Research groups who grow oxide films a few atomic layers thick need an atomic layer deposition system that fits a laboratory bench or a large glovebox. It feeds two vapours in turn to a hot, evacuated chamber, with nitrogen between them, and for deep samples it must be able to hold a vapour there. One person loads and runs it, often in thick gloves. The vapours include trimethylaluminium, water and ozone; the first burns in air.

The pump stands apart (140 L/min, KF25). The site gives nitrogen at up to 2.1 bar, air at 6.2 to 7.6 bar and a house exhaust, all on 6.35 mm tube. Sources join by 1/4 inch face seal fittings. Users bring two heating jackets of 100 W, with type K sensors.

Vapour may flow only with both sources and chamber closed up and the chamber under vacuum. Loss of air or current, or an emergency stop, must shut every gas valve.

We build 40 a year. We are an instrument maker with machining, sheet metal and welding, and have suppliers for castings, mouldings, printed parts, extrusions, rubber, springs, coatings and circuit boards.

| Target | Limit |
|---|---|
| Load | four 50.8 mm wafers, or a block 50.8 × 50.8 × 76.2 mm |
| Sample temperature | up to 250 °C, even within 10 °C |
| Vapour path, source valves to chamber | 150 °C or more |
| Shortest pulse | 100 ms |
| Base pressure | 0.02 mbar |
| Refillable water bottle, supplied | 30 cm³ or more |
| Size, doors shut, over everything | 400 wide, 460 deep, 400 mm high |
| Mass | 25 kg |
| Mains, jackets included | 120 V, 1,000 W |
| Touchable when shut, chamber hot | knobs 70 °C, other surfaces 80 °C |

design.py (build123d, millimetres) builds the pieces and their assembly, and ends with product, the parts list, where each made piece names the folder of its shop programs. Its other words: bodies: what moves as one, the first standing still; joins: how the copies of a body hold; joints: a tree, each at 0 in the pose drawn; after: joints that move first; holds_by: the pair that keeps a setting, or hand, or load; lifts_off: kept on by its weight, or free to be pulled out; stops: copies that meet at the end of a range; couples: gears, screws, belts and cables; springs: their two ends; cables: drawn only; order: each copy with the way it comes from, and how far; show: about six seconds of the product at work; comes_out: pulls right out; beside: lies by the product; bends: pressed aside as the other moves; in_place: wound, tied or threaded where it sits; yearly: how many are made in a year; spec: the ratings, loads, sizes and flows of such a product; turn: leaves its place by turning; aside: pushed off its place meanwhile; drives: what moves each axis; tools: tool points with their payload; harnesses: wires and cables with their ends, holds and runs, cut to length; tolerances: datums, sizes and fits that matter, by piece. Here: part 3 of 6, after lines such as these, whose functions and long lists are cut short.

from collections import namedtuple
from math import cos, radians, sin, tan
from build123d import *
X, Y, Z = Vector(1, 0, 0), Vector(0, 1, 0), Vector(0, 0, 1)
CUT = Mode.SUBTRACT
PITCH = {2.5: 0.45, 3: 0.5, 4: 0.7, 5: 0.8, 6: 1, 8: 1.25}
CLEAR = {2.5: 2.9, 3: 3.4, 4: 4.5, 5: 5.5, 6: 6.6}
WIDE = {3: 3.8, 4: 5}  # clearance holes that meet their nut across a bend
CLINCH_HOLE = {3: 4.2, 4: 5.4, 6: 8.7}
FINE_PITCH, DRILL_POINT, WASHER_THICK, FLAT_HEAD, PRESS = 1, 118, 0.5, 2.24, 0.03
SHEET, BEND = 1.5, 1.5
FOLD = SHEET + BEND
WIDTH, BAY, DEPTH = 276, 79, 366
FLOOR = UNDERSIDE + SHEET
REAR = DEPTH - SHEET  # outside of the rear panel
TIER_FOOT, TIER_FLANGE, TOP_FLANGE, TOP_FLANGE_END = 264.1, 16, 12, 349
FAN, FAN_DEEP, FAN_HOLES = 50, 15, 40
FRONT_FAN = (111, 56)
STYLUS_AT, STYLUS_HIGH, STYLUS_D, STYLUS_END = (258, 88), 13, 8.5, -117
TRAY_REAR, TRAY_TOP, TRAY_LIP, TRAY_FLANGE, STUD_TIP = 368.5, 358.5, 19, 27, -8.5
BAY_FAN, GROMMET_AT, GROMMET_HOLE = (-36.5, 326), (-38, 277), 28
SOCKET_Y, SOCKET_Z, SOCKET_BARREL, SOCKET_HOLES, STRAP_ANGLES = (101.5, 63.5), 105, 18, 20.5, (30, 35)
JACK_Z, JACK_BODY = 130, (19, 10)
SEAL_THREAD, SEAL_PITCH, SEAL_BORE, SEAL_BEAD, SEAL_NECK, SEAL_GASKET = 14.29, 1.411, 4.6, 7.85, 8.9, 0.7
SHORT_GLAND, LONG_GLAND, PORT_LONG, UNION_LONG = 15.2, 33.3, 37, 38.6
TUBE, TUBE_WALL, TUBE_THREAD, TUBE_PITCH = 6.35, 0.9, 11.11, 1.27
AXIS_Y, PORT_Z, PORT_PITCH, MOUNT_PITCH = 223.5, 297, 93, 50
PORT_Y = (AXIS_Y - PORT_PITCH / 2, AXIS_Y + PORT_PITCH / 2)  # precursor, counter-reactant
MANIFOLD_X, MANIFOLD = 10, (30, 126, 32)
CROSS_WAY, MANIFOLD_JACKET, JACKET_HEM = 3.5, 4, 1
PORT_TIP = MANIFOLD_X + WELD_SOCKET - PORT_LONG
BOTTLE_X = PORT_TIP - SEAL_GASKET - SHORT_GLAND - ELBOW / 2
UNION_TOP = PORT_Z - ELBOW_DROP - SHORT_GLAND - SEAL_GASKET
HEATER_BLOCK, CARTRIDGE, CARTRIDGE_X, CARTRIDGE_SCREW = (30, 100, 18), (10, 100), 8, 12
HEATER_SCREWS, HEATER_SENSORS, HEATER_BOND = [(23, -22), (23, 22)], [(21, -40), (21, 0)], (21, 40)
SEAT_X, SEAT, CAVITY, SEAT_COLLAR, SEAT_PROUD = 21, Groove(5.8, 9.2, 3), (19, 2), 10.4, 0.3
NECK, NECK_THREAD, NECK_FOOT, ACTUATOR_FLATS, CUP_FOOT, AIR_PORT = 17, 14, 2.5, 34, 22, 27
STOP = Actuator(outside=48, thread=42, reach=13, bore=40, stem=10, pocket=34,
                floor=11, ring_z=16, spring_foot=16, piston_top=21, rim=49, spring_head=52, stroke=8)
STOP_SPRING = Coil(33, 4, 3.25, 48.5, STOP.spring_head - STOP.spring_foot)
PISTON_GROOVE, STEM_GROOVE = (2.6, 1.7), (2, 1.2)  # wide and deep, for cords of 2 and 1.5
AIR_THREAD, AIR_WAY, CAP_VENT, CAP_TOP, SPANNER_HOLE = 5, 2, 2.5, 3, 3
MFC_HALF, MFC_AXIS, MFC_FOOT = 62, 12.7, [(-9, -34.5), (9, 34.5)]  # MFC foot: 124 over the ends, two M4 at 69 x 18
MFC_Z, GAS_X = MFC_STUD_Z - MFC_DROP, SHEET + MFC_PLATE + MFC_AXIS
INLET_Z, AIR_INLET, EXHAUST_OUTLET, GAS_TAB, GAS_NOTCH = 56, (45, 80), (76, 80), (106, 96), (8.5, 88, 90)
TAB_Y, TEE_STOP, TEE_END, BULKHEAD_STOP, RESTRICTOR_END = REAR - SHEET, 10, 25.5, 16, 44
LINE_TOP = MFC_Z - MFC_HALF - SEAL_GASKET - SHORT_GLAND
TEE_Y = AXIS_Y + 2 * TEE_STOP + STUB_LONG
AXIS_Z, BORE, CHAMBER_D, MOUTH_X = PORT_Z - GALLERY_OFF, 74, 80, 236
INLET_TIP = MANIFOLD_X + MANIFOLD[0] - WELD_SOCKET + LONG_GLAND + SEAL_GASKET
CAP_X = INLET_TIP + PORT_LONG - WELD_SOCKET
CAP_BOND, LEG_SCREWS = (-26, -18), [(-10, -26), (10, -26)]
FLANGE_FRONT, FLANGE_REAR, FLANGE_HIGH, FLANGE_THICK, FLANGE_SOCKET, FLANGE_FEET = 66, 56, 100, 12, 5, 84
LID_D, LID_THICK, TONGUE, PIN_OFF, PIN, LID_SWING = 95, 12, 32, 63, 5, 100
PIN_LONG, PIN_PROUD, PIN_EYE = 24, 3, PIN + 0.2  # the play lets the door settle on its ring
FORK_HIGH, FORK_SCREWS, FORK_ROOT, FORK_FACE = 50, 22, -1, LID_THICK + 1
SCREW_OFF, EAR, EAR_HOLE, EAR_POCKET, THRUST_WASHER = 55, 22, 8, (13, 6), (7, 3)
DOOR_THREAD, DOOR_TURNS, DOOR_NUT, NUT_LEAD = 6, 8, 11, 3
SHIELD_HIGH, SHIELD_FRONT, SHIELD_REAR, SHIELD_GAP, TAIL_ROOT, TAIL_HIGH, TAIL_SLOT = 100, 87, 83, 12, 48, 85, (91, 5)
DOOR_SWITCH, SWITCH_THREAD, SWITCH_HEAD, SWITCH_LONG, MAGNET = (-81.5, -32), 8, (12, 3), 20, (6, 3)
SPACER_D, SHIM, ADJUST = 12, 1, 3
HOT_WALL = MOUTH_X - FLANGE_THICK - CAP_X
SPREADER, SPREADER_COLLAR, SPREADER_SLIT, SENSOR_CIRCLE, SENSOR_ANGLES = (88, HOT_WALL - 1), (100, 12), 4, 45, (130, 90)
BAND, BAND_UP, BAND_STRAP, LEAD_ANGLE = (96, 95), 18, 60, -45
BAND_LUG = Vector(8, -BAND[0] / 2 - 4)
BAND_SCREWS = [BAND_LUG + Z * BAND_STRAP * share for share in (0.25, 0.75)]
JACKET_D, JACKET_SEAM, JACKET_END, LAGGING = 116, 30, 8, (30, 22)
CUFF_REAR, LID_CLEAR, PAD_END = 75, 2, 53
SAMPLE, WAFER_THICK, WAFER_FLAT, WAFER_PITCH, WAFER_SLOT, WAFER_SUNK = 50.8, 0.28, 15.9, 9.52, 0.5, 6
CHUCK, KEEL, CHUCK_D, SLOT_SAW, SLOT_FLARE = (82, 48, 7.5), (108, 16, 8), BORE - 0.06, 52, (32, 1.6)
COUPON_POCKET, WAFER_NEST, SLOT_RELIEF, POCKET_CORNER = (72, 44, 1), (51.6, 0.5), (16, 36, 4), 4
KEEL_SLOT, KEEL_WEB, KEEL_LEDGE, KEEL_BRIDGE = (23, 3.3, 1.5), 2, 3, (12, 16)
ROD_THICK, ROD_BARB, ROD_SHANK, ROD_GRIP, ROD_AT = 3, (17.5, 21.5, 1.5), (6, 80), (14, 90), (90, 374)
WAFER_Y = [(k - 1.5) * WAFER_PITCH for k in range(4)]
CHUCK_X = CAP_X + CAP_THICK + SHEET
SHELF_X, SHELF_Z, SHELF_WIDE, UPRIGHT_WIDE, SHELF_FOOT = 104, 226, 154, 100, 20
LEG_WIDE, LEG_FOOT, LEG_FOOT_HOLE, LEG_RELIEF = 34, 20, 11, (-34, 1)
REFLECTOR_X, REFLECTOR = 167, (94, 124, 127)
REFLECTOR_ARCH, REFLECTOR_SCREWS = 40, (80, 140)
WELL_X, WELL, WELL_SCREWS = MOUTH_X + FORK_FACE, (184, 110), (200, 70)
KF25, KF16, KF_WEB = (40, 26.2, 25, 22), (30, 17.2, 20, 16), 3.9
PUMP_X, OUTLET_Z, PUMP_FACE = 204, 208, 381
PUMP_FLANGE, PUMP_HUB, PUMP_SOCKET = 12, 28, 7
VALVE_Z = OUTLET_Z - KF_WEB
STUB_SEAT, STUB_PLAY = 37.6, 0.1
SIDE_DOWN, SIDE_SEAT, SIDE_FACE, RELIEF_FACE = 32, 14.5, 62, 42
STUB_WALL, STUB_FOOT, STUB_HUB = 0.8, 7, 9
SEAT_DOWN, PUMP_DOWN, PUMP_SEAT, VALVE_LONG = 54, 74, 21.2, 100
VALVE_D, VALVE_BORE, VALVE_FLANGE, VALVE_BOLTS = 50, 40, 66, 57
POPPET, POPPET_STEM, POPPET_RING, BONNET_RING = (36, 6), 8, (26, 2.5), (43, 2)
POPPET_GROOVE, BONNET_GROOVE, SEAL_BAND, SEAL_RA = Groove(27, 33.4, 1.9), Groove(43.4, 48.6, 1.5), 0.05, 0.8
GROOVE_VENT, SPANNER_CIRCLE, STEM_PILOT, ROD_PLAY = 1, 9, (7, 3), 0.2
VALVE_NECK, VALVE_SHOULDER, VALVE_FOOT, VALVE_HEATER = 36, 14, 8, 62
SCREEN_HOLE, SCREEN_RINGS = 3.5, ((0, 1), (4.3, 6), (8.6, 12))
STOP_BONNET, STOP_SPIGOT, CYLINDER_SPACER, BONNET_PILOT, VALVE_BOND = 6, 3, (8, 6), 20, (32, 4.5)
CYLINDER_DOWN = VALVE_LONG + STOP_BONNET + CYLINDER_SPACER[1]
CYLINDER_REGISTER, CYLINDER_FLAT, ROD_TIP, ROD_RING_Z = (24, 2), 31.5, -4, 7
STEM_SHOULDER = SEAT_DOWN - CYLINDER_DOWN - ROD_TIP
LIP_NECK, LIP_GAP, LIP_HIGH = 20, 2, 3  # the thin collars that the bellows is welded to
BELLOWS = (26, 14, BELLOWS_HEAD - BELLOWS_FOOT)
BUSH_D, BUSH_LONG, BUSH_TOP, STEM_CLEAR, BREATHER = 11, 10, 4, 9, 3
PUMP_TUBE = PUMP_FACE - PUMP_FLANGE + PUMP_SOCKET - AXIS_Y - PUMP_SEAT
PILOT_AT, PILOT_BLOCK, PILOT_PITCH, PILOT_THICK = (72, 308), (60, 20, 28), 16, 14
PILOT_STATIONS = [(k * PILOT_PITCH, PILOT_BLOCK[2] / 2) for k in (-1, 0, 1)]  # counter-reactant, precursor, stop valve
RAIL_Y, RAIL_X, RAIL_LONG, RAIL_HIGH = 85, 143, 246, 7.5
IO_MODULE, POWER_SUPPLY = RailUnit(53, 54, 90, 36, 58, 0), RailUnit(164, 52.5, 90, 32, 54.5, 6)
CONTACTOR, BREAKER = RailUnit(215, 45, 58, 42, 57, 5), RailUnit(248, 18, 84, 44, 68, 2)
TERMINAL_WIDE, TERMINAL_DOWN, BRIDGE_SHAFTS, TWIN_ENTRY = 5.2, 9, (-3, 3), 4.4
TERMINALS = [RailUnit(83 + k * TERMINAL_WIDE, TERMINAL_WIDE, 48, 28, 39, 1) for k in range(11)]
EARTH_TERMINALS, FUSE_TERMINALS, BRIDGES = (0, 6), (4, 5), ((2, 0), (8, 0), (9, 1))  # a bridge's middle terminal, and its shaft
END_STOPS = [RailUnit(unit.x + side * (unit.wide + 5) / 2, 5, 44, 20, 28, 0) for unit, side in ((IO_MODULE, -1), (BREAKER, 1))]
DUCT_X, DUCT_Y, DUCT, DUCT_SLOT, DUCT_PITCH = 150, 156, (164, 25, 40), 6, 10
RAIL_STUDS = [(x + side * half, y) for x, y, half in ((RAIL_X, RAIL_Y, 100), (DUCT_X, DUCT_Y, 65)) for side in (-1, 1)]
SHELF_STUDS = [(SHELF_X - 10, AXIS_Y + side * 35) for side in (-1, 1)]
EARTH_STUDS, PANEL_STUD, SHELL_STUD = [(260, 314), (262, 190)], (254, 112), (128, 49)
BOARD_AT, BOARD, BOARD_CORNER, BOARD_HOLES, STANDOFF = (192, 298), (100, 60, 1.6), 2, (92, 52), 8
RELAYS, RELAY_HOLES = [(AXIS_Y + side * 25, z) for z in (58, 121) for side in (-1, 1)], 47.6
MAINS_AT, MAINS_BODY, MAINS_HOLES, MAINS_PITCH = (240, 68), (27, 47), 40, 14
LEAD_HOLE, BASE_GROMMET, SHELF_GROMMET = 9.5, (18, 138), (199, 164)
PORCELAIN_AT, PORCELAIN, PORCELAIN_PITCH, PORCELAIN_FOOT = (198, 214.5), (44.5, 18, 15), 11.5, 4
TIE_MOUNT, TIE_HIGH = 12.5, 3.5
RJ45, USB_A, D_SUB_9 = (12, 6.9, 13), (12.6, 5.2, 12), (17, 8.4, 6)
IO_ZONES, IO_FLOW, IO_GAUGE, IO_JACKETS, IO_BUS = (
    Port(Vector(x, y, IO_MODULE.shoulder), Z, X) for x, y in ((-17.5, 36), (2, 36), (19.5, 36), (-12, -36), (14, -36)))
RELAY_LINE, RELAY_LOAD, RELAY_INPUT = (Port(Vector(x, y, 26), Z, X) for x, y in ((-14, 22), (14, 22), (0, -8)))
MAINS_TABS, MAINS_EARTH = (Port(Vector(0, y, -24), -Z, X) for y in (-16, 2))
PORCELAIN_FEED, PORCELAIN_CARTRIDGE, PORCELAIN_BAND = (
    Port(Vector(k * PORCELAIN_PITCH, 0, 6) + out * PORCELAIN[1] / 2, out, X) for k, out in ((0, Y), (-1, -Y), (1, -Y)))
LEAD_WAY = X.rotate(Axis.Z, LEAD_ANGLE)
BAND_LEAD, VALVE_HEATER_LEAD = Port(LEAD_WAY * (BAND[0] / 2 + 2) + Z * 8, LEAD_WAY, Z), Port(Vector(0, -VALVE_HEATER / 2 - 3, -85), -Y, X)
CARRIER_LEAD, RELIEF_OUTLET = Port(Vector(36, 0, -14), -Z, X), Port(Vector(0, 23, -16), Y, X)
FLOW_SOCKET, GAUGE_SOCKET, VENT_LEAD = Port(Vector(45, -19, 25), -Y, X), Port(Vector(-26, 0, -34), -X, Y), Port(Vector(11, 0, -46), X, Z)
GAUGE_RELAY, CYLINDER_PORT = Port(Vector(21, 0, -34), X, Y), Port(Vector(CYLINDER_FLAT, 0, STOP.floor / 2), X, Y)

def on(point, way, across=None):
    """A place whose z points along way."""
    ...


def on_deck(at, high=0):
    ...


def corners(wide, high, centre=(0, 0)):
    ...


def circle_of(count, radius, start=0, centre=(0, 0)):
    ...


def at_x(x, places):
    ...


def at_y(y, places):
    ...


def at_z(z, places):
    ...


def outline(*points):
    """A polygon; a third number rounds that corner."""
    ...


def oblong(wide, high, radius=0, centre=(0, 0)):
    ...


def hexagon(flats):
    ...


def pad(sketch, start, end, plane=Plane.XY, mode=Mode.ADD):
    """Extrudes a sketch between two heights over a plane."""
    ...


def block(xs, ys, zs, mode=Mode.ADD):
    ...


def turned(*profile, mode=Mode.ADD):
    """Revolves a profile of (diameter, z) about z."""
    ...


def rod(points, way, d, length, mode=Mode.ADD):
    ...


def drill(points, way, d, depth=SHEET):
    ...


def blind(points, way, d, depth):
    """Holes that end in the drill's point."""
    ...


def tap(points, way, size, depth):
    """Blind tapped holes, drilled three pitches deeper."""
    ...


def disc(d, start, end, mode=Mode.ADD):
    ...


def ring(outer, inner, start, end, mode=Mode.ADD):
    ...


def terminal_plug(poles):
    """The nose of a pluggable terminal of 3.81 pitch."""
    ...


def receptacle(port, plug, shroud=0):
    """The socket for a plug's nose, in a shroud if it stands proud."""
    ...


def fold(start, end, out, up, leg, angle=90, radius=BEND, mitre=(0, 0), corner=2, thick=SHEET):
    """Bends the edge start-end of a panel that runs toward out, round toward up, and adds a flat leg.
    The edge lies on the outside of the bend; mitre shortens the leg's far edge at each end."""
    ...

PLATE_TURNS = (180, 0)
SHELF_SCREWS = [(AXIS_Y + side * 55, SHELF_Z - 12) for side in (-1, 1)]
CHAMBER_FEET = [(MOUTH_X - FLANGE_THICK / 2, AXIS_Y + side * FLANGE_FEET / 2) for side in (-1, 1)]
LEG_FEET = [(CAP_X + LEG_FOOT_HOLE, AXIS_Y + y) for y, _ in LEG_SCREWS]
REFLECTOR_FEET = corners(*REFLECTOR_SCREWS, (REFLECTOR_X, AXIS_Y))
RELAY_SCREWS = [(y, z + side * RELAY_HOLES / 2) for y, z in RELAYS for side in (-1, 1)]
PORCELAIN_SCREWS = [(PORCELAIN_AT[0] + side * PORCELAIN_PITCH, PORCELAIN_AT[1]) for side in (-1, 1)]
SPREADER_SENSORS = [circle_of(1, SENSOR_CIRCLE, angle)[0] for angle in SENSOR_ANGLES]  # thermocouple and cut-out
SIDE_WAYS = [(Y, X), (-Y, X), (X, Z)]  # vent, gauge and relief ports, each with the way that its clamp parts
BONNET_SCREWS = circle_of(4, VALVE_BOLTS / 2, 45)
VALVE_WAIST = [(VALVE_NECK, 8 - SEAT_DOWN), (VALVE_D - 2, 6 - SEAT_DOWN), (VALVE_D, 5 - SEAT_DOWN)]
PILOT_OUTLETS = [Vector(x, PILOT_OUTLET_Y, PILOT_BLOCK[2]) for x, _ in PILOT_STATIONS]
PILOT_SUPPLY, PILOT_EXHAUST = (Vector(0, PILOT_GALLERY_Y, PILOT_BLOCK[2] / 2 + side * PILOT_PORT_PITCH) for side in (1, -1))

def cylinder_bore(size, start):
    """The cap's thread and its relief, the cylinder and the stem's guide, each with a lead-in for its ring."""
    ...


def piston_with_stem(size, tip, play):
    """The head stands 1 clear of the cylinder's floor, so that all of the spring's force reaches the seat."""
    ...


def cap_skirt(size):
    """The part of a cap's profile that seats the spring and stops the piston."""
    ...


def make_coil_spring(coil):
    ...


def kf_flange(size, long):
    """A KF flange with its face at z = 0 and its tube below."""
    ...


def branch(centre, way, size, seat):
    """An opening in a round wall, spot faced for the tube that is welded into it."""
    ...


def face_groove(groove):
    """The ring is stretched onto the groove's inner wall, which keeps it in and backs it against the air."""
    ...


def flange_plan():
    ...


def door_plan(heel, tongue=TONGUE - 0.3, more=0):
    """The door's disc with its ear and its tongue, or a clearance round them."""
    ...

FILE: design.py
def make_door_handle():
    with BuildPart() as handle:
        turned((0, 0), (12, 0), (12, 8, 4), (24, 13, 1), (24, 17.5, 2), (0, 17.5))
        tap([(0, 0, 0)], Z, 4, 10)
    return handle.part


def make_chuck():
    """Lies in the bottom of the bore; its keel reaches to the door and takes the loading rod. A block lies on the rim, a flat wafer
    in the nest and coupons in the pocket. Four 50.8 wafers stand in the flared slots, which touch only their outer 3 mm."""
    (long, wide, thick), (reach, keel, deep), (slot_long, slot_wide, slot_corner) = CHUCK, KEEL, KEEL_SLOT
    with BuildPart() as chuck:
        with BuildSketch() as plan:
            RectangleRounded(long, wide, 3)
            with Locations(((reach - long) / 2, 0)):
                RectangleRounded(reach, keel, 2)
            fillet([plan.vertices().sort_by_distance((long / 2, side * keel / 2, 0))[0] for side in (-1, 1)], 7)
        extrude(amount=-deep)
        for side in (-1, 1):
            block((-long, long), (side * keel / 2, side * wide), (-deep, -thick), CUT)
        rod([(-long, 0, SAMPLE / 2)], X, CHUCK_D, 2 * long, Mode.INTERSECT)
        drill([(0, 0, 0)], -Z, *WAFER_NEST)
        for along, across, depth in (COUPON_POCKET, SLOT_RELIEF):
            pad(oblong(along, across, POCKET_CORNER), -depth, 0, mode=CUT)
        with BuildSketch(Plane.XY.offset(-COUPON_POCKET[2])), Locations(*[(0, y) for y in WAFER_Y]):
            SlotCenterToCenter(*SLOT_FLARE)
        extrude(amount=-1.3, taper=30, mode=CUT)
        drill([(0, y - WAFER_SLOT / 2, SLOT_SAW / 2 - WAFER_SUNK) for y in WAFER_Y], Y, SLOT_SAW, WAFER_SLOT)
        # The loading rod's slot passes over a ledge and under a bridge
        for near, far, *heights in ((-slot_wide, KEEL_BRIDGE[0], KEEL_WEB - deep, 0), (KEEL_LEDGE, slot_long, -deep, -KEEL_WEB),
                                    (KEEL_BRIDGE[1], slot_long, -KEEL_WEB, 0)):
            pad(oblong(far - near, slot_wide, slot_corner, (reach - (long + near + far) / 2, 0)), *heights, mode=CUT)
    return chuck.part


def make_loading_rod():
    """A blade, used on edge. With the grip raised its tip slips under the keel's bridge; held level, it carries the hot chuck,
    which can't roll in the slot or slide off the barb. Let go, its 28 g lever with about half of what would tip the chuck."""
    (shank, reach), (grip, long), (barb, tip, rise) = ROD_SHANK, ROD_GRIP, ROD_BARB
    top = shank / 2
    under = top - KEEL[2] + 2 * KEEL_WEB
    with BuildPart() as loading_rod:
        with BuildSketch() as plan:
            add(outline((-tip, top - 1, 1), (4 - tip, under, 4), (0, under), (0, -top, 0.5), (reach + grip, -top), (reach + grip, top),
                        (-barb, top), (-barb, top + rise, 0.5), (-tip, top + rise, 1.5)))
            with Locations((reach + long / 2, 0)):
                SlotOverall(long, grip)
                fillet(plan.vertices().filter_by_position(Axis.X, reach, reach + top), 10)
                SlotOverall(long - grip, grip - 2 * ROD_THICK, mode=CUT)
        extrude(amount=ROD_THICK)
    return loading_rod.part


def make_wafer():
    flat = (SAMPLE ** 2 - WAFER_FLAT ** 2) ** 0.5 / 2
    with BuildPart() as wafer:
        Cylinder(SAMPLE / 2, WAFER_THICK)
        block((-SAMPLE, SAMPLE), (flat, SAMPLE), (-1, 1), CUT)
    return wafer.part


def stub_notch(z):
    """Lets a sleeve slide on past the pump stub, which stands at z."""
    drill([Z * z], -Y, JACKET_SEAM, JACKET_D)
    block((-JACKET_SEAM / 2, JACKET_SEAM / 2), (-JACKET_D, 0), (z, HOT_WALL), CUT)


def make_heat_spreader():
    """A slit sleeve that the band draws onto cap and tube. It keeps the wall even right up to the flange,
    and its collar carries thermocouple and cut-out."""
    (d, long), (collar, thick), bore = SPREADER, SPREADER_COLLAR, CHAMBER_D + 0.15
    with BuildPart() as spreader:
        turned((bore, 0), (collar - 1, 0), (collar, 0.5), (collar, thick - 0.5), (collar - 1, thick), (d, thick, 0.8), (d, long - 0.5),
               (d - 1, long), (bore + 1, long), (bore, long - 0.5))
        block((-SPREADER_SLIT / 2, SPREADER_SLIT / 2), (-collar, 0), (0, long), CUT)
        stub_notch(PUMP_X - CAP_X)
        block((-collar, collar), (-collar, LEG_RELIEF[0]), (0, LEG_RELIEF[1]), CUT)
        tap(at_z(0, SPREADER_SENSORS), Z, 4, 6.5)
    return spreader.part


def make_band_heater():
    with BuildPart() as band:
        ring(BAND[0], SPREADER[0], 0, BAND[1])
        block((-BAND_LUG.X, BAND_LUG.X), (BAND_LUG.Y - 4, 2 - BAND[0] / 2), (5, BAND_STRAP - 5))
        rod([BAND_LEAD.at], -LEAD_WAY, 8, 4)
        block((-SPREADER_SLIT / 2, SPREADER_SLIT / 2), (-BAND[0], 0), (0, BAND[1]), CUT)
        stub_notch(PUMP_X - CAP_X - BAND_UP)
        drill(BAND_SCREWS, -X, CLEAR[4], BAND_LUG.X)
        drill(BAND_SCREWS, -X, 4, 2 * BAND_LUG.X)
    return band.part


def cuff_plan():
    """The lagging's outline round flange and fork."""
    front = FLANGE_FRONT + JACKET_END
    return oblong(front + CUFF_REAR, JACKET_D, 14, ((CUFF_REAR - front) / 2, 0))


def make_chamber_jacket():
    """A cup, open along its underside, whose brim covers the back of the flange; its end leaves inlet, sensors, earth screw and leg free."""
    long, collar = HOT_WALL, SPREADER_COLLAR[0] + 1
    with BuildPart() as jacket:
        pad(cuff_plan(), long - JACKET_END, long)
        disc(BAND[0], 0, long, CUT)
        turned((20, 0), (20, -JACKET_END), (JACKET_D, -JACKET_END, 6), (JACKET_D, long), (BAND[0], long), (BAND[0], SPREADER_COLLAR[1]),
               (collar, SPREADER_COLLAR[1]), (collar, 0))
        block((-JACKET_SEAM / 2, JACKET_SEAM / 2), (-JACKET_D, 0), (0, long), CUT)
        block((CAP_BOND[0] - 7, LEG_WIDE / 2 + 1), (-JACKET_D, CAP_BOND[1] + 5), (-JACKET_END, 0), CUT)
        for place, d in zip(SPREADER_SENSORS, (13, 22)):
            drill(at_z(0, [place]), -Z, d, JACKET_END)
        drill([(-SCREW_OFF, 0, long)], -Z, DOOR_NUT + 5, 3)
        drill([Z * (BAND_UP + BAND_LEAD.at.Z)], LEAD_WAY, 16, JACKET_D)
    return jacket.part


def make_flange_jacket():
    """A cuff over flange, fork and the door's rim, held on by the well. With the door's lagging it keeps the mouth nearly as hot as the wall."""
    fork, thick = 2 * PIN_OFF - FLANGE_REAR, WELL_X - MOUTH_X
    with BuildPart() as jacket:
        pad(cuff_plan(), -FLANGE_THICK, thick)
        pad(flange_plan(), -FLANGE_THICK, 0, mode=CUT)
        pad(door_plan(fork + 1, FORK_HIGH + 2 * PIN_PROUD + 1, LID_CLEAR), -FLANGE_THICK, thick, mode=CUT)
        for side in (-1, 1):  # slits for the spacers and for the heads of the fork's screws
            pad(oblong(SPACER_D + 1, 2 * JACKET_END + 2, centre=(side * FLANGE_FEET / 2, -FLANGE_HIGH / 2)), -FLANGE_THICK, 0, mode=CUT)
            pad(oblong(2 * JACKET_END, 8, centre=(fork, side * FORK_SCREWS / 2)), -FLANGE_THICK, -2, mode=CUT)
    return jacket.part


def make_inlet_lagging():
    """Wound on after the leak test, so that no vapour condenses between manifold and chamber."""
    outer, inner = LAGGING
    far = MANIFOLD_X + MANIFOLD[0] + MANIFOLD_JACKET - CAP_X
    with BuildPart() as lagging:
        turned((inner, far), (outer, far, 3), (outer, -JACKET_END, 3), (inner, -JACKET_END))
    return lagging.part


def make_chamber_spacer():
    return make_spacer(CLEAR[5], AXIS_Z - FLANGE_HIGH / 2 - SHELF_Z - SHIM)


def make_chamber_leg():
    """Thin, so that it passes little heat and gives as the chamber grows. Its slots, the shims and the shelf's wide holes
    let the chamber follow the manifold: the face seal between them is made up first, and the screws after it."""
    half, high = LEG_WIDE / 2, AXIS_Z - SHELF_Z
    with BuildPart() as leg:
        pad(outline((BEND, -half), (LEG_FOOT, -half, 2), (LEG_FOOT, half, 2), (BEND, half)), 0, SHEET)
        fold((BEND, -half, 0), (BEND, half, 0), -X, Z, high + LEG_SCREWS[0][1] + 7 - FOLD)
        with BuildSketch(Plane.YZ), Locations(*[(y, high + z) for y, z in LEG_SCREWS]):
            SlotCenterToCenter(ADJUST, CLEAR[4], rotation=90)
        extrude(amount=-SHEET, mode=CUT)
        drill([(LEG_FOOT_HOLE, y, 0) for y, _ in LEG_SCREWS], Z, CLINCH_HOLE[4])
    return leg.part

def make_chamber_shelf():
    """Stands on the base, reaches to the right wall and parts the hot zone from the electrics."""
    left, right = SHELF_X + FOLD, WIDTH - SHEET - FOLD
    front, rear = AXIS_Y - SHELF_WIDE / 2, AXIS_Y + SHELF_WIDE / 2
    near, far = AXIS_Y - UPRIGHT_WIDE / 2, AXIS_Y + UPRIGHT_WIDE / 2
    with BuildPart() as shelf:
        block((left, right), (front, rear), (SHELF_Z - SHEET, SHELF_Z))
        fold((left, near, SHELF_Z), (left, far, SHELF_Z), -X, -Z, SHELF_Z - FLOOR - 2 * FOLD, corner=0)
        fold((SHELF_X + SHEET, near, FLOOR + FOLD), (SHELF_X + SHEET, far, FLOOR + FOLD), -Z, -X, SHELF_FOOT - FOLD)
        fold((right, front + 3, SHELF_Z), (right, rear - 3, SHELF_Z), X, -Z, SHELF_FOOT - FOLD)
        for y, out in ((front, -Y), (rear, Y)):
            fold((left + 3, y, SHELF_Z), (right - 3, y, SHELF_Z), out, -Z, TOP_FLANGE - FOLD)
        pad(oblong(60, 44, 21, (PUMP_X + 8, AXIS_Y)), SHELF_Z - SHEET, SHELF_Z, mode=CUT)
        drill(at_z(SHELF_Z, CHAMBER_FEET), -Z, 5 + ADJUST)
        drill(at_z(SHELF_Z, LEG_FEET), -Z, 4 + ADJUST)
        drill(at_x(SHELF_X, [SHELF_GROMMET]), X, LEAD_HOLE)
        drill(at_x(SHELF_X, PORCELAIN_SCREWS), X, CLINCH_HOLE[3])
        drill(at_z(FLOOR + SHEET, SHELF_STUDS), -Z, WIDE[4])
        drill(at_z(SHELF_Z, REFLECTOR_FEET), -Z, CLINCH_HOLE[3])
        drill(at_x(SHELF_X, RELAY_SCREWS) + at_x(WIDTH - 2 * SHEET, SHELF_SCREWS), X, CLINCH_HOLE[4])
    return shelf.part


def make_reflector():
    long, wide, high = REFLECTOR
    with BuildPart() as reflector:
        pad(oblong(long, wide - 2 * REFLECTOR_ARCH), high - SHEET, high)
        for side in (-1, 1):
            top, foot = side * (wide / 2 - REFLECTOR_ARCH), side * (wide / 2 - SHEET)
            fold((-long / 2, top, high), (long / 2, top, high), Y * side, -Z, high - REFLECTOR_ARCH - FOLD,
                 radius=REFLECTOR_ARCH - SHEET, corner=0)
            fold((-long / 2, foot, FOLD), (long / 2, foot, FOLD), -Z, Y * side, 12)
        drill(at_z(0, corners(*REFLECTOR_SCREWS)), Z, WIDE[3])
    return reflector.part


def make_door_well():
    """A pan let into the right wall, clear of all that is hot; the chamber door swings out through its floor."""
    deep = WIDTH + SHEET - WELL_X
    with BuildPart() as well:
        pad(oblong(WELL[0] - 2 * FOLD, WELL[1] - 2 * FOLD), 0, SHEET)
        for out, across, along, rim in ((X, *WELL, 13), (-X, *WELL, 13), (Y, *WELL[::-1], 7), (-Y, *WELL[::-1], 7)):
            half = out.cross(Z) * (along / 2 - FOLD - 0.5)
            foot, lip = out * (across / 2 - FOLD), out * (across / 2 - SHEET) + Z * (deep - FOLD)
            fold(foot - half, foot + half, out, Z, deep - 2 * FOLD, corner=0)
            fold(lip - half, lip + half, Z, out, rim)
        pad(door_plan(PIN_OFF, TAIL_SLOT[0], LID_CLEAR), 0, SHEET, mode=CUT)
        block((PIN_OFF, WELL[0]), (-TAIL_SLOT[0] / 2, TAIL_SLOT[0] / 2), (0, TAIL_SLOT[1]), CUT)
        drill(at_z(0, [DOOR_SWITCH]), Z, SWITCH_THREAD + 0.2)
        drill(at_z(deep, corners(*WELL_SCREWS)), -Z, WIDE[3])
    return well.part


# ======== Pump line

def make_stop_valve_body():
    """Angle valve with a KF25 inlet on top; vent, gauge and relief valve join it above the seat."""
    flange = VALVE_FOOT - VALVE_LONG
    with BuildPart() as body:
        kf_flange(KF25, VALVE_SHOULDER)
        turned((KF25[3], -VALVE_SHOULDER), (VALVE_NECK - 2, -VALVE_SHOULDER), (VALVE_NECK, -VALVE_SHOULDER - 1), *VALVE_WAIST,
               (VALVE_D, flange, 0.8), (VALVE_FLANGE - 1, flange), (VALVE_FLANGE, flange - 0.5), (VALVE_FLANGE, 0.5 - VALVE_LONG),
               (VALVE_FLANGE - 1, -VALVE_LONG), (VALVE_BORE + 1, -VALVE_LONG), (VALVE_BORE, 0.5 - VALVE_LONG),
               (VALVE_BORE, -SEAT_DOWN, 0.8), (KF25[3] + 1, -SEAT_DOWN), (KF25[3], 0.5 - SEAT_DOWN))
        branch(-Z * PUMP_DOWN, Y, KF25, PUMP_SEAT)
        for way, _ in SIDE_WAYS:
            branch(-Z * SIDE_DOWN, way, KF16, SIDE_SEAT)
        drill(at_z(-VALVE_LONG, BONNET_SCREWS), Z, 4, flange + VALVE_LONG)  # tapped M4
        block((VALVE_BOND[0], VALVE_FLANGE), (-15, 15), (-VALVE_LONG, flange), CUT)  # flat for the earth wire's ring
        tap([(VALVE_BOND[0], 0, VALVE_BOND[1] - VALVE_LONG)], -X, 4, 6.5)
    return body.part


def make_stop_valve_heater():
    """Keeps seat, bellows and side ports at 150 C, so that nothing condenses there. The tape is wound between the ports, and lagged."""
    top, foot = -VALVE_SHOULDER, VALVE_FOOT - VALVE_LONG
    with BuildPart() as heater:
        turned((VALVE_NECK, top), *VALVE_WAIST, (VALVE_D, foot, 0.8), (VALVE_HEATER, foot), (VALVE_HEATER, top, 3))
        for way, _ in SIDE_WAYS:
            drill([-Z * SIDE_DOWN], way, KF16[2] + 1, VALVE_HEATER)
        drill([-Z * PUMP_DOWN], Y, KF25[2] + 1, VALVE_HEATER)
        rod([VALVE_HEATER_LEAD.at], Y, 8, 5)
    return heater.part


def make_pump_tube():
    return make_sleeve(*KF25[2:], PUMP_TUBE)


def make_pump_flange():
    """KF25 flange: the pump port. Its socket squares it on the tube, and the seam is welded from inside."""
    outside, recess, tube, bore = KF25
    with BuildPart() as flange:
        kf_flange((outside, recess, PUMP_HUB, bore), PUMP_FLANGE)
        disc(tube + STUB_PLAY, -PUMP_FLANGE, PUMP_SOCKET - PUMP_FLANGE, CUT)
    return flange.part


def make_side_stub():
    """KF16 flange. Its long thin neck keeps the flange of gauge or vent valve under 60 C."""
    long = SIDE_FACE - SIDE_SEAT
    with BuildPart() as stub:
        kf_flange(KF16, long)
        ring(KF16[0], KF16[3] + 2 * STUB_WALL, STUB_FOOT - long, -STUB_HUB, CUT)
    return stub.part


def make_relief_stub():
    """KF16 flange. It is short, so that the relief valve stays warm and clean."""
    with BuildPart() as stub:
        kf_flange(KF16, RELIEF_FACE - SIDE_SEAT)
    return stub.part


def make_poppet():
    """A pin spanner holds it by its face while the piston is screwed on, and spares the bellows. Two vents keep gas from lifting its ring."""
    d, thick = POPPET
    stem, shoulder = POPPET_STEM - 0.1, STEM_SHOULDER
    pilot, neck = STEM_PILOT[0] - 0.02, shoulder - STEM_PILOT[1]
    with BuildPart() as poppet:
        turned((0, 0), (d - 0.4, 0), (d, -0.2), (d, 0.5 - thick), (d - 1, -thick), (LIP_NECK, -thick), (LIP_NECK, -thick - LIP_GAP),
               (BELLOWS[0], -thick - LIP_GAP), (BELLOWS[0], -thick - LIP_HIGH), (stem, -thick - LIP_HIGH, 1.5), (stem, shoulder),
               (pilot, shoulder), (pilot, neck), (4.6, neck), (4.6, neck - 1.5), (6, neck - 1.5), (6, neck - 7.8), (4.6, neck - 8.5),
               (0, neck - 8.5))
        face_groove(POPPET_GROOVE)
        blind(at_z(0, circle_of(2, SPANNER_CIRCLE)), -Z, SPANNER_HOLE, 3)
        for out in (X, -X):
            drill([out * d / 2 + Z * (0.6 - POPPET_GROOVE.deep)], -out, GROOVE_VENT, 2)
    return poppet.part


def make_stop_valve_bellows():
    return make_sleeve(*BELLOWS)


def make_stop_valve_bonnet():
    """A spigot centres it in the body, a register in the cylinder's sleeve."""
    spigot, top = VALVE_BORE - 0.1, STOP_SPIGOT + LIP_HIGH
    register, foot = BONNET_PILOT - 0.02, -STOP_BONNET - CYLINDER_REGISTER[1]
    with BuildPart() as bonnet:
        turned((BUSH_D + 1, foot), (register - 0.8, foot), (register, foot + 0.4), (register, -STOP_BONNET),
               (VALVE_FLANGE - 1, -STOP_BONNET), (VALVE_FLANGE, 0.5 - STOP_BONNET), (VALVE_FLANGE, -0.5),
               (VALVE_FLANGE - 1, 0), (spigot, 0), (spigot, STOP_SPIGOT - 0.5), (spigot - 1, STOP_SPIGOT), (LIP_NECK, STOP_SPIGOT),
               (LIP_NECK, STOP_SPIGOT + LIP_GAP), (BELLOWS[0], STOP_SPIGOT + LIP_GAP), (BELLOWS[0], top), (STEM_CLEAR, top),
               (STEM_CLEAR, BUSH_TOP), (BUSH_D, BUSH_TOP), (BUSH_D, foot + 1))
        face_groove(BONNET_GROOVE)
        drill(at_z(0, BONNET_SCREWS), -Z, CLEAR[4], STOP_BONNET)
    return bonnet.part


def make_cylinder_spacer():
    """Four of them hold the air cylinder off the hot bonnet."""
    return make_spacer(CLEAR[4], CYLINDER_SPACER[1], CYLINDER_SPACER[0])


def make_cylinder_sleeve():
    """Centres the cylinder across the gap, and bears no load. The breather vents the bellows' inside, and shows a leak in it."""
    (d, deep), gap = CYLINDER_REGISTER, CYLINDER_SPACER[1]
    with BuildPart() as sleeve:
        ring(d - 0.04, BONNET_PILOT, -gap, deep)
        chamfer(sleeve.edges().filter_by(GeomType.CIRCLE).group_by(SortBy.RADIUS)[-1], 0.3)
        drill([Z * (deep - gap) / 2], X, BREATHER, d)
    return sleeve.part


def make_stem_bush():
    """Pressed into the bonnet, on the air side of the bellows, it guides the poppet's stem."""
    d = BUSH_D + PRESS
    with BuildPart() as bush:
        turned((POPPET_STEM + 0.8, -BUSH_LONG), (d - 0.4, -BUSH_LONG), (d, 0.2 - BUSH_LONG), (d, -0.8), (d - 0.6, 0),
               (POPPET_STEM + 0.8, 0), (POPPET_STEM, -0.4), (POPPET_STEM, 0.4 - BUSH_LONG))
    return bush.part


def make_stop_valve_cylinder():
    """Hangs under the bonnet on spacers and the same four screws. Air enters through its head, which carries the rod's seal."""
    register, deep = CYLINDER_REGISTER[0], CYLINDER_REGISTER[1] + 0.3
    port, way_in = CYLINDER_PORT.at, STOP.bore / 2 - 4
    with BuildPart() as cylinder:
        turned((0, deep), (register, deep), (register, 0.4), (register + 0.8, 0), (VALVE_FLANGE - 1, 0), (VALVE_FLANGE, 0.5),
               (VALVE_FLANGE, STOP.floor - 0.5), (VALVE_FLANGE - 1, STOP.floor), (STOP.outside, STOP.floor, 0.5),
               (STOP.outside, STOP.rim - 0.3), (STOP.outside - 0.6, STOP.rim), (0, STOP.rim))
        cylinder_bore(STOP, 0)
        disc(STOP.stem + 2 * STEM_GROOVE[1], ROD_RING_Z - STEM_GROOVE[0] / 2, ROD_RING_Z + STEM_GROOVE[0] / 2, CUT)
        drill(at_z(0, BONNET_SCREWS), Z, CLEAR[4], STOP.floor)
        block((CYLINDER_FLAT, VALVE_FLANGE), (-15, 15), (0, STOP.floor), CUT)
        drill([port], -X, AIR_THREAD, 6)
        blind([port], -X, AIR_THREAD - PITCH[AIR_THREAD], CYLINDER_FLAT - way_in + AIR_WAY)
        drill([(way_in, 0, STOP.floor)], -Z, AIR_WAY, STOP.floor - port.Z)
    return cylinder.part


def make_stop_valve_piston():
    """Centred on the pilot of the poppet's stem, and screwed on with a pin spanner. The bush guides it: rod and head run on their rings."""
    with BuildPart() as piston:
        piston_with_stem(STOP, ROD_TIP, ROD_PLAY)
        tap([(0, 0, ROD_TIP)], Z, 6, 12.5)
        drill([(0, 0, ROD_TIP)], Z, STEM_PILOT[0], STEM_PILOT[1] + 0.5)
        blind(at_z(STOP.spring_foot, circle_of(2, SPANNER_CIRCLE)), -Z, SPANNER_HOLE, 2)
    return piston.part


def make_stop_valve_spring():
    """It shuts with 350 N: 250 N squeeze the ring until the poppet meets its seat, the rest is for drag and the vented chamber."""
    return make_coil_spring(STOP_SPRING)


def make_stop_valve_cap():
    """Its thread takes hold before it meets the spring, and it screws home on the cylinder's rim."""
    rim, root, top = STOP.rim, STOP.rim - STOP.reach, STOP.spring_head + CAP_TOP
    with BuildPart() as cap:
        turned(*cap_skirt(STOP), (STOP.bore - 0.4, root - 1.5), (STOP.thread, root - 0.3), (STOP.thread, rim - 2), (STOP.thread - 1.5, rim - 2),
               (STOP.thread - 1.5, rim), (STOP.outside - 0.6, rim), (STOP.outside, rim + 0.3), (STOP.outside, top - 1), (STOP.outside - 2, top),
               (CAP_VENT, top), (CAP_VENT, STOP.spring_head))
        blind(at_z(top, circle_of(2, STOP.outside / 2 - 4)), -Z, SPANNER_HOLE, 4)
    return cap.part


def make_centring_ring(size):
    """KF ring; z = 0 on one flange."""
    _, recess, _, bore = size
    lip = recess - 0.2
    with BuildPart() as centring:
        turned((bore, -2), (lip, -2), (lip, 0), (lip + 3, 0), (lip + 1.5, KF_WEB / 2, 2), (lip + 3, KF_WEB), (lip, KF_WEB),
               (lip, KF_WEB + 2), (bore, KF_WEB + 2))
    return centring.part


def make_screened_ring():
    """Keeps what falls off the chuck out of the stop valve."""
    with BuildPart() as screened:
        add(make_centring_ring(KF25))
        disc(KF25[3], KF_WEB - 0.5, KF_WEB)
        for radius, count in SCREEN_RINGS:
            drill(at_z(KF_WEB, circle_of(count, radius)), -Z, SCREEN_HOLE)
    return screened.part


def clamp_ear(size):
    return size[0] / 2 + 8


def make_clamp_half(size):
    """Half of a bolted KF clamp: one ear is tapped, the other clear."""
    outside, bore, root = size[0], size[2] + 3, size[0] + 4
    mouth, floor = (KF_WEB / 2 + 3 + (outside - d) / 2 * tan(radians(15)) for d in (bore, root))
    with BuildPart() as half:
        disc(outside + 10, -8, 8)
        block((-clamp_ear(size) - 5, clamp_ear(size) + 5), (0, 8), (-8, 8))
        block((-outside, outside), (-outside, 0.5), (-8, 8), CUT)
        turned((0, -8), (bore, -8), (bore, -mouth), (root, -floor), (root, floor), (bore, mouth), (bore, 8), (0, 8), mode=CUT)
        drill([(clamp_ear(size), 0, 0)], Y, CLEAR[4], 8)
        drill([(-clamp_ear(size), 0, 0)], Y, 4, 8)
    return half.part


def make_vacuum_gauge():
    with BuildPart() as gauge:
        kf_flange(KF16, 18)
        pad(oblong(36, 36, 6), -68, -18)
        rod([GAUGE_SOCKET.at], X, 8, 8)
        receptacle(GAUGE_RELAY, terminal_plug(2), 3)
    return gauge.part


def make_vent_valve():
    with BuildPart() as valve:
        kf_flange(KF16, 16)
        pad(oblong(26, 26, 2), -32, -16)
        pad(oblong(22, 22, 4), -58, -32)
        rod([(-13, 0, -24)], -X, 12, 12)
        drill([(-13, 0, -24)], -X, TUBE, 12)
    return valve.part


def make_relief_valve():
    """Keeps the vent's nitrogen from pressing on the clamped door; a hose takes what it lets off to the exhaust fitting."""
    with BuildPart() as valve:
        kf_flange(KF16, 10)
        pad(hexagon(22), -22.5, -9.5)
        rod([RELIEF_OUTLET.at], -Y, 12, 14)
        drill([RELIEF_OUTLET.at], -Y, TUBE, 12)
    return valve.part


# ======== Electrics

def make_din_rail():
    """Top-hat rail 35 x 7.5, EN 60715."""
    half = [(13.5, 0), (13.5, RAIL_HIGH - 1), (17.5, RAIL_HIGH - 1), (17.5, RAIL_HIGH), (12.5, RAIL_HIGH), (12.5, 1)]
    with BuildPart() as rail:
        pad(outline(*half, *[(-y, z) for y, z in reversed(half)]), -RAIL_LONG / 2, RAIL_LONG / 2, Plane.YZ)
        drill([(x - RAIL_X, 0, 0) for x, _ in RAIL_STUDS[:2]], Z, CLEAR[4])
    return rail.part


def make_rail_device(unit):
    """A stepped housing that snaps over the rail, with screw terminals or sockets on its shoulders."""
    _, wide, long, shoulder, high, poles = unit
    half = [(17.5, 0), (17.5, -1), (16.9, -1), (17.5, -3), (19, -3), (19, 0), (long / 2, 0), (long / 2, shoulder),
            (long / 4, shoulder), (long / 4, high)]
    with BuildPart() as device:
        pad(outline(*half, *[(-y, z) for y, z in reversed(half)]), -wide / 2, wide / 2, Plane.YZ)
        for out in (Y, -Y) if poles else ():
            mouths = [pole_mouth(unit, k, out) for k in range(poles)]
            drill([mouth - out * 6 + Z * TERMINAL_DOWN for mouth in mouths], -Z, 3.5, 3)
            entries = (-TWIN_ENTRY / 2, TWIN_ENTRY / 2) if unit == CONTACTOR else (0,)
            drill([mouth + X * x for mouth in mouths for x in entries], -out, 3, 6)
        if unit == TERMINALS[FUSE_TERMINALS[0]]:
            pad(oblong(23, 30, 2, (0, high + 9)), 0.1 - wide / 2, wide / 2 - 0.1, Plane.YZ)  # the fuse's carrier
        elif unit in TERMINALS:
            drill([(0, y, high) for y in BRIDGE_SHAFTS], -Z, 2, 12)
        if unit == IO_MODULE:
            for port, plug in ((IO_ZONES, terminal_plug(4)), (IO_FLOW, terminal_plug(5)), (IO_GAUGE, terminal_plug(3)),
                               (IO_JACKETS, terminal_plug(4)), (IO_BUS, RJ45)):
                receptacle(port, plug)
    return device.part


def pole_mouth(unit, k, out):
    return Vector(((k + 0.5) / unit.poles - 0.5) * unit.wide, 0, unit.shoulder - TERMINAL_DOWN) + out * unit.long / 2


def make_terminal_bridge(*poles):
    with BuildPart() as bridge:
        pad(oblong(3 * TERMINAL_WIDE - 0.6, 3, 0.5), 0, 3)
        rod([(k * TERMINAL_WIDE, 0, 0) for k in poles], -Z, 2, 11)
    return bridge.part


def make_wire_duct():
    long, wide, high = DUCT
    half = [(wide / 2, 0), (wide / 2, high - 4), (wide / 2 - 1.6, high - 3), (wide / 2 - 1, high - 1.5), (wide / 2 - 1, high),
            (wide / 2 - 3, high), (wide / 2 - 3, high - 4), (wide / 2 - 1.5, high - 5), (wide / 2 - 1.5, 1)]
    with BuildPart() as duct:
        pad(outline(*half, *[(-y, z) for y, z in reversed(half)]), -long / 2, long / 2, Plane.YZ)
        with Locations((0, 0, high)), GridLocations(DUCT_PITCH, 0, 15, 1):
            Box(DUCT_SLOT, wide, 2 * (high - 6), mode=CUT)
        drill([(x - DUCT_X, 0, 0) for x, _ in RAIL_STUDS[2:]], Z, CLEAR[4])
    return duct.part


def make_duct_cover():
    long, wide, _ = DUCT
    half = [(wide / 2, 1), (wide / 2, -3), (wide / 2 - 1.6, -3), (wide / 2 - 1, -1.5), (wide / 2 - 1, 0)]
    with BuildPart() as cover:
        pad(outline(*half, *[(-y, z) for y, z in reversed(half)]), -long / 2, long / 2, Plane.YZ)
    return cover.part


def make_tie_mount():
    """The tie passes under its bridge, along y."""
    with BuildPart() as mount:
        pad(oblong(TIE_MOUNT, TIE_MOUNT, 1.5), 0, 1.2)
        pad(oblong(7, 5, 1), 1.2, TIE_HIGH)
        pad(oblong(3.2, 5), 1.2, TIE_HIGH - 1, mode=CUT)
    return mount.part


def make_lead_grommet():
    with BuildPart() as grommet:
        turned((6, -SHEET - 2, 0.8), (12, -SHEET - 2, 1), (12, -SHEET), (LEAD_HOLE, -SHEET), (LEAD_HOLE, 0), (12, 0), (12, 2, 1), (6, 2, 0.8))
    return grommet.part


def make_solid_state_relay():
    """Finger-safe: spring terminals, the line's with two entries for looping on; the input is plugged."""
    with BuildPart() as relay:
        pad(oblong(45, 58, 2), 0, 23)
        for side in (-1, 1):
            pad(oblong(11, 22, 5, (0, side * 29)), 3, 23, mode=CUT)
            drill([(0, side * RELAY_HOLES / 2, 0)], Z, CLEAR[4], 3)
        rod([RELAY_LINE.at, RELAY_LOAD.at], -Z, 10, 3)
        drill([RELAY_LOAD.at, *(RELAY_LINE.at + X * side * TWIN_ENTRY / 2 for side in (-1, 1))], -Z, 3.5, 8)
        receptacle(RELAY_INPUT, terminal_plug(2), 3)
    return relay.part


def make_heater_terminal():
    """Four poles in porcelain, two for the cartridge and two for the band; each mouth takes one wire."""
    wide, long, high = PORCELAIN
    poles = [(k * PORCELAIN_PITCH, 0) for k in (-1.5, -0.5, 0.5, 1.5)]
    fixings = [(side * PORCELAIN_PITCH, 0) for side in (-1, 1)]
    with BuildPart() as terminal:
        pad(oblong(wide, long, 1.5), 0, high)
        fillet(terminal.edges().group_by(Axis.Z)[-1], 1)
        drill([PORCELAIN_FEED.at + X * x for x, _ in poles], -Y, 3.5, long)
        drill([(x, side * long / 4, high) for x, _ in poles for side in (-1, 1)], -Z, 4.5, 4)
        drill(at_z(0, fixings), Z, CLEAR[3], high)
        drill(at_z(PORCELAIN_FOOT, fixings), Z, 6.5, high)
    return terminal.part


def make_mains_inlet():
    """IEC 60320 C14 inlet with fuse drawer and switch."""
    with BuildPart() as inlet:
        pad(oblong(MAINS_HOLES + 9, MAINS_BODY[1] + 8, 6), 0, 3)
        pad(oblong(*MAINS_BODY, 1), -22, 0)
        pad(outline((-12, -21), (12, -21), (12, -10), (7, -5), (-7, -5), (-12, -10)), -13, 3, mode=CUT)
        for x, y in ((-7, -15), (7, -15), (0, -11)):
            pad(oblong(2, 4, centre=(x, y)), -13, 0)
        for tab in (MAINS_TABS.at - X * MAINS_PITCH / 2, MAINS_TABS.at + X * MAINS_PITCH / 2, MAINS_EARTH.at):
            pad(oblong(0.8, 4.8, centre=(tab.X, tab.Y)), -30, -22)
        pad(oblong(22, 8, 1, (0, 2)), 3, 4)
        pad(oblong(19, 12, 1, (0, 15)), 3, 6)
        drill([(side * MAINS_HOLES / 2, 0, 0) for side in (-1, 1)], Z, CLEAR[3], 3)
    return inlet.part


def make_interface_board():
    with BuildPart() as board:
        pad(oblong(*BOARD[:2], BOARD_CORNER), 0, BOARD[2])
        drill(at_z(0, corners(*BOARD_HOLES)), Z, 3.2, BOARD[2])
    return board.part


# ======== Standard parts

def make_sleeve(outer, inner, long):
    with BuildPart() as sleeve:
        ring(outer, inner, 0, long)
    return sleeve.part


def make_spacer(bore, long, d=SPACER_D):
    with BuildPart() as spacer:
        ring(d, bore, 0, long)
        chamfer(spacer.edges().filter_by(GeomType.CIRCLE).group_by(SortBy.RADIUS)[-1], 0.4)
    return spacer.part


def make_set_screw(d, long):
    with BuildPart() as screw:
        add(make_pin(d, -long, 0))
        pad(hexagon(d / 2), -2, 0, mode=CUT)
    return screw.part


def make_pin(d, start, end):
    with BuildPart() as pin:
        disc(d, start, end)
        chamfer(pin.edges().filter_by(GeomType.CIRCLE), d / 10)
    return pin.part


def make_magnet(d, high):
    with BuildPart() as magnet:
        disc(d, 0, high)
        chamfer(magnet.edges().filter_by(GeomType.CIRCLE), 0.15)
    return magnet.part


def make_button_screw(d, long):
    head, high = 1.9 * d, 0.55 * d
    with BuildPart() as screw:
        turned((0, -long), (0.78 * d, -long), (d, 0.12 * d - long), (d, 0), (head, 0), (head, 0.15 * high),
               (0.8 * head, 0.72 * high, d / 2), (0.8 * d, high), (0, high))
        pad(hexagon(0.63 * d), 0.35 * high, high, mode=CUT)
    return screw.part


def make_cap_screw(d, long):
    head = 1.5 * d + 1
    with BuildPart() as screw:
        turned((0, -long), (0.78 * d, -long), (d, 0.12 * d - long), (d, 0), (head, 0), (head, 0.9 * d), (0.9 * head, d), (0, d))
        pad(hexagon(0.8 * d), 0.45 * d, d, mode=CUT)
    return screw.part


def make_vented_screw(d, long):
    """The hole along it lets the pump reach the bottom of a blind thread."""
    with BuildPart() as screw:
        add(make_cap_screw(d, long))
        disc(d / 3, -long, d, CUT)
    return screw.part


def make_flat_screw(d, long):
    head = FLAT_HEAD * d
    with BuildPart() as screw:
        turned((0, -long), (0.78 * d, -long), (d, 0.12 * d - long), (d, (d - head) / 2), (head, 0), (0, 0))
        pad(hexagon(0.63 * d), -0.45 * d, 0, mode=CUT)
    return screw.part


def make_pan_screw(d, long):
    head, high = 2 * d, {2.5: 2.1, 4: 3.1}[d]
    with BuildPart() as screw:
        turned((0, -long), (0.78 * d, -long), (d, 0.12 * d - long), (d, 0), (head, 0), (head, high, 0.55 * high), (0, high))
        pad(oblong(d, d / 4), 0.4 * high, high, mode=CUT)
        pad(oblong(d / 4, d), 0.4 * high, high, mode=CUT)
    return screw.part


def make_nut(d, flats, high, collar=0):
    with BuildPart() as nut:
        turned((d, 0), (0.98 * flats, 0), (1.18 * flats, 0.15 * high), (1.18 * flats, 0.85 * high), (0.98 * flats, high), (d, high))
        pad(hexagon(flats), 0, high, mode=Mode.INTERSECT)
        if collar:
            turned((d, high), (0.95 * flats, high), (0.8 * flats, high + collar), (d, high + collar))
    return nut.part


def make_clinch_nut(d):
    body, high = {3: (6.3, 1.5), 4: (7.9, 2), 6: (11, 4)}[d]
    with BuildPart() as nut:
        turned((d, -0.9), (CLINCH_HOLE[d], -0.9), (CLINCH_HOLE[d], 0), (body, 0), (body, high), (d, high))
    return nut.part


def make_o_ring(bore, cord):
    with BuildPart() as o_ring:
        Torus((bore + cord) / 2, cord / 2)
    return o_ring.part


# ======== Where the modules stand

PORTS = [Vector(0, y, PORT_Z) for y in PORT_Y]
PLATE_STACKS = [on(p, -X, Y * cos(radians(turn))) for p, turn in zip(PORTS, PLATE_TURNS)]
PULSE_VALVES = [on(p + X * (MANIFOLD_X + SEAT_X), X, -Z) for p in PORTS]
MFC_MOUNT = on((SHEET, AXIS_Y, MFC_Z), X)
HEATER = Pos(MANIFOLD_X, AXIS_Y, PORT_Z + MANIFOLD[2] / 2)
CAP = on((CAP_X, AXIS_Y, AXIS_Z), X)
MOUTH = on((MOUTH_X, AXIS_Y, AXIS_Z), X)
DOOR_SCREW, FORK = MOUTH * Pos(-SCREW_OFF, 0, 0), MOUTH * Pos(FLANGE_REAR, 0, 0)
WELL_PLACE = on((WELL_X, AXIS_Y, AXIS_Z), X)
SWITCH_PLACE = WELL_PLACE * Pos(*DOOR_SWITCH, SHEET)
STOP_VALVE = Pos(PUMP_X, AXIS_Y, VALVE_Z)
STOP_CYLINDER = STOP_VALVE * on((0, 0, -CYLINDER_DOWN), -Z, Y)
CHUCK_AT = Vector(CHUCK_X + CHUCK[0] / 2, AXIS_Y, AXIS_Z - SAMPLE / 2)
STYLUS = on_deck(STYLUS_AT, STYLUS_HIGH) * on((0, 0, 0), Y)
FANS = [on((FRONT_FAN[0], SHEET + FAN_DEEP, FRONT_FAN[1]), -Y), on((BAY_FAN[0], TRAY_REAR - SHEET, BAY_FAN[1]), -Y)]
ON_RAIL = {unit: Pos(unit.x, RAIL_Y, FLOOR + RAIL_HIGH) for unit in (IO_MODULE, POWER_SUPPLY, CONTACTOR, BREAKER, *TERMINALS, *END_STOPS)}
RELAY_PLACES = [on(p, X) for p in at_x(SHELF_X + SHEET, RELAYS)]
MAINS_INLET, PILOTS = on((MAINS_AT[0], REAR, MAINS_AT[1]), Y, -X), Pos(*PILOT_AT, FLOOR)
PILOT_VALVES = [PILOTS * on(p, -Y) for p in at_y(0, PILOT_STATIONS)]
AIR_ELBOW, PRESSURE_SWITCH = (PILOTS * on(PILOT_SUPPLY + X * side * PILOT_BLOCK[0] / 2, X * side, Y * side) for side in (-1, 1))
EARTH_POINTS = [*(Pos(p) for p in at_z(FLOOR, EARTH_STUDS)), *(on(p, -Y) for p in at_y(REAR - SHEET, [PANEL_STUD])),
                on((WIDTH - SHEET, *SHELL_STUD), -X)]
HEATER_TERMINAL = on((SHELF_X, *PORCELAIN_AT), -X)
JACKS, SOCKETS = ([on((0, y, z), -X) for y in SOCKET_Y] for z in (JACK_Z, SOCKET_Z))
BAND_PLACE = CAP * Pos(0, 0, BAND_UP)
CARRIER_VALVE, TEE = (Pos(GAS_X, y, INLET_Z) for y in (AXIS_Y, TEE_Y))
EXHAUST = on((EXHAUST_OUTLET[0], TAB_Y, EXHAUST_OUTLET[1]), Y, X + Z)
CARTRIDGE_PLACE = HEATER * on((CARTRIDGE_X, -CARTRIDGE[1] / 2, HEATER_BLOCK[2] / 2), Y)

# On the manifold's heater block, and on the chamber's heat spreader
SENSORS, CUTOUTS = ([HEATER * Pos(*on_block, HEATER_BLOCK[2]) * Rot(0, 0, 90), CAP * on((*on_collar, 0), -Z)]
                    for on_block, on_collar in zip(HEATER_SENSORS, SPREADER_SENSORS))
BONDS = [HEATER * on((*HEATER_BOND, HEATER_BLOCK[2]), Z), CAP * on((*CAP_BOND, 0), -Z, -Y),
         STOP_VALVE * on((VALVE_BOND[0], 0, VALVE_BOND[1] - VALVE_LONG), X)]
AIR_FITTINGS = [*(valve * on((ACTUATOR_FLATS / 2, 0, AIR_PORT), X) for valve in PULSE_VALVES),
                STOP_CYLINDER * on(*CYLINDER_PORT), *(PILOTS * Pos(p) for p in PILOT_OUTLETS)]
# Each face seal's bead, and the way it faces: elbow to port, elbow to union, bottle, nitrogen line, manifold inlet and outlet
SEALS = [((PORT_TIP - SEAL_GASKET, PORT_Y[1], PORT_Z), X), ((BOTTLE_X, PORT_Y[1], UNION_TOP + SEAL_GASKET), -Z),
         ((BOTTLE_X, PORT_Y[1], UNION_TOP - UNION_LONG - SEAL_GASKET), Z), ((GAS_X, AXIS_Y, LINE_TOP + SHORT_GLAND), Z),
         ((GAS_X, AXIS_Y, MFC_Z + MFC_HALF + SEAL_GASKET), -Z), ((INLET_TIP - SEAL_GASKET, AXIS_Y, AXIS_Z), X)]
SIDE_PORTS = [STOP_VALVE * on(way * face - Z * SIDE_DOWN, way, across)
              for (way, across), face in zip(SIDE_WAYS, (SIDE_FACE, SIDE_FACE, RELIEF_FACE))]
VENT_VALVE, GAUGE, RELIEF_VALVE = (port * on((0, 0, KF_WEB), -Z) for port in SIDE_PORTS)
LARGE_CLAMP = [STOP_VALVE * Pos(0, 0, KF_WEB / 2) * Rot(0, 0, turn) for turn in (-90, 90)]
SMALL_CLAMPS = [port * Pos(0, 0, KF_WEB / 2) * Rot(0, 0, turn) for port in SIDE_PORTS for turn in (-90, 90)]
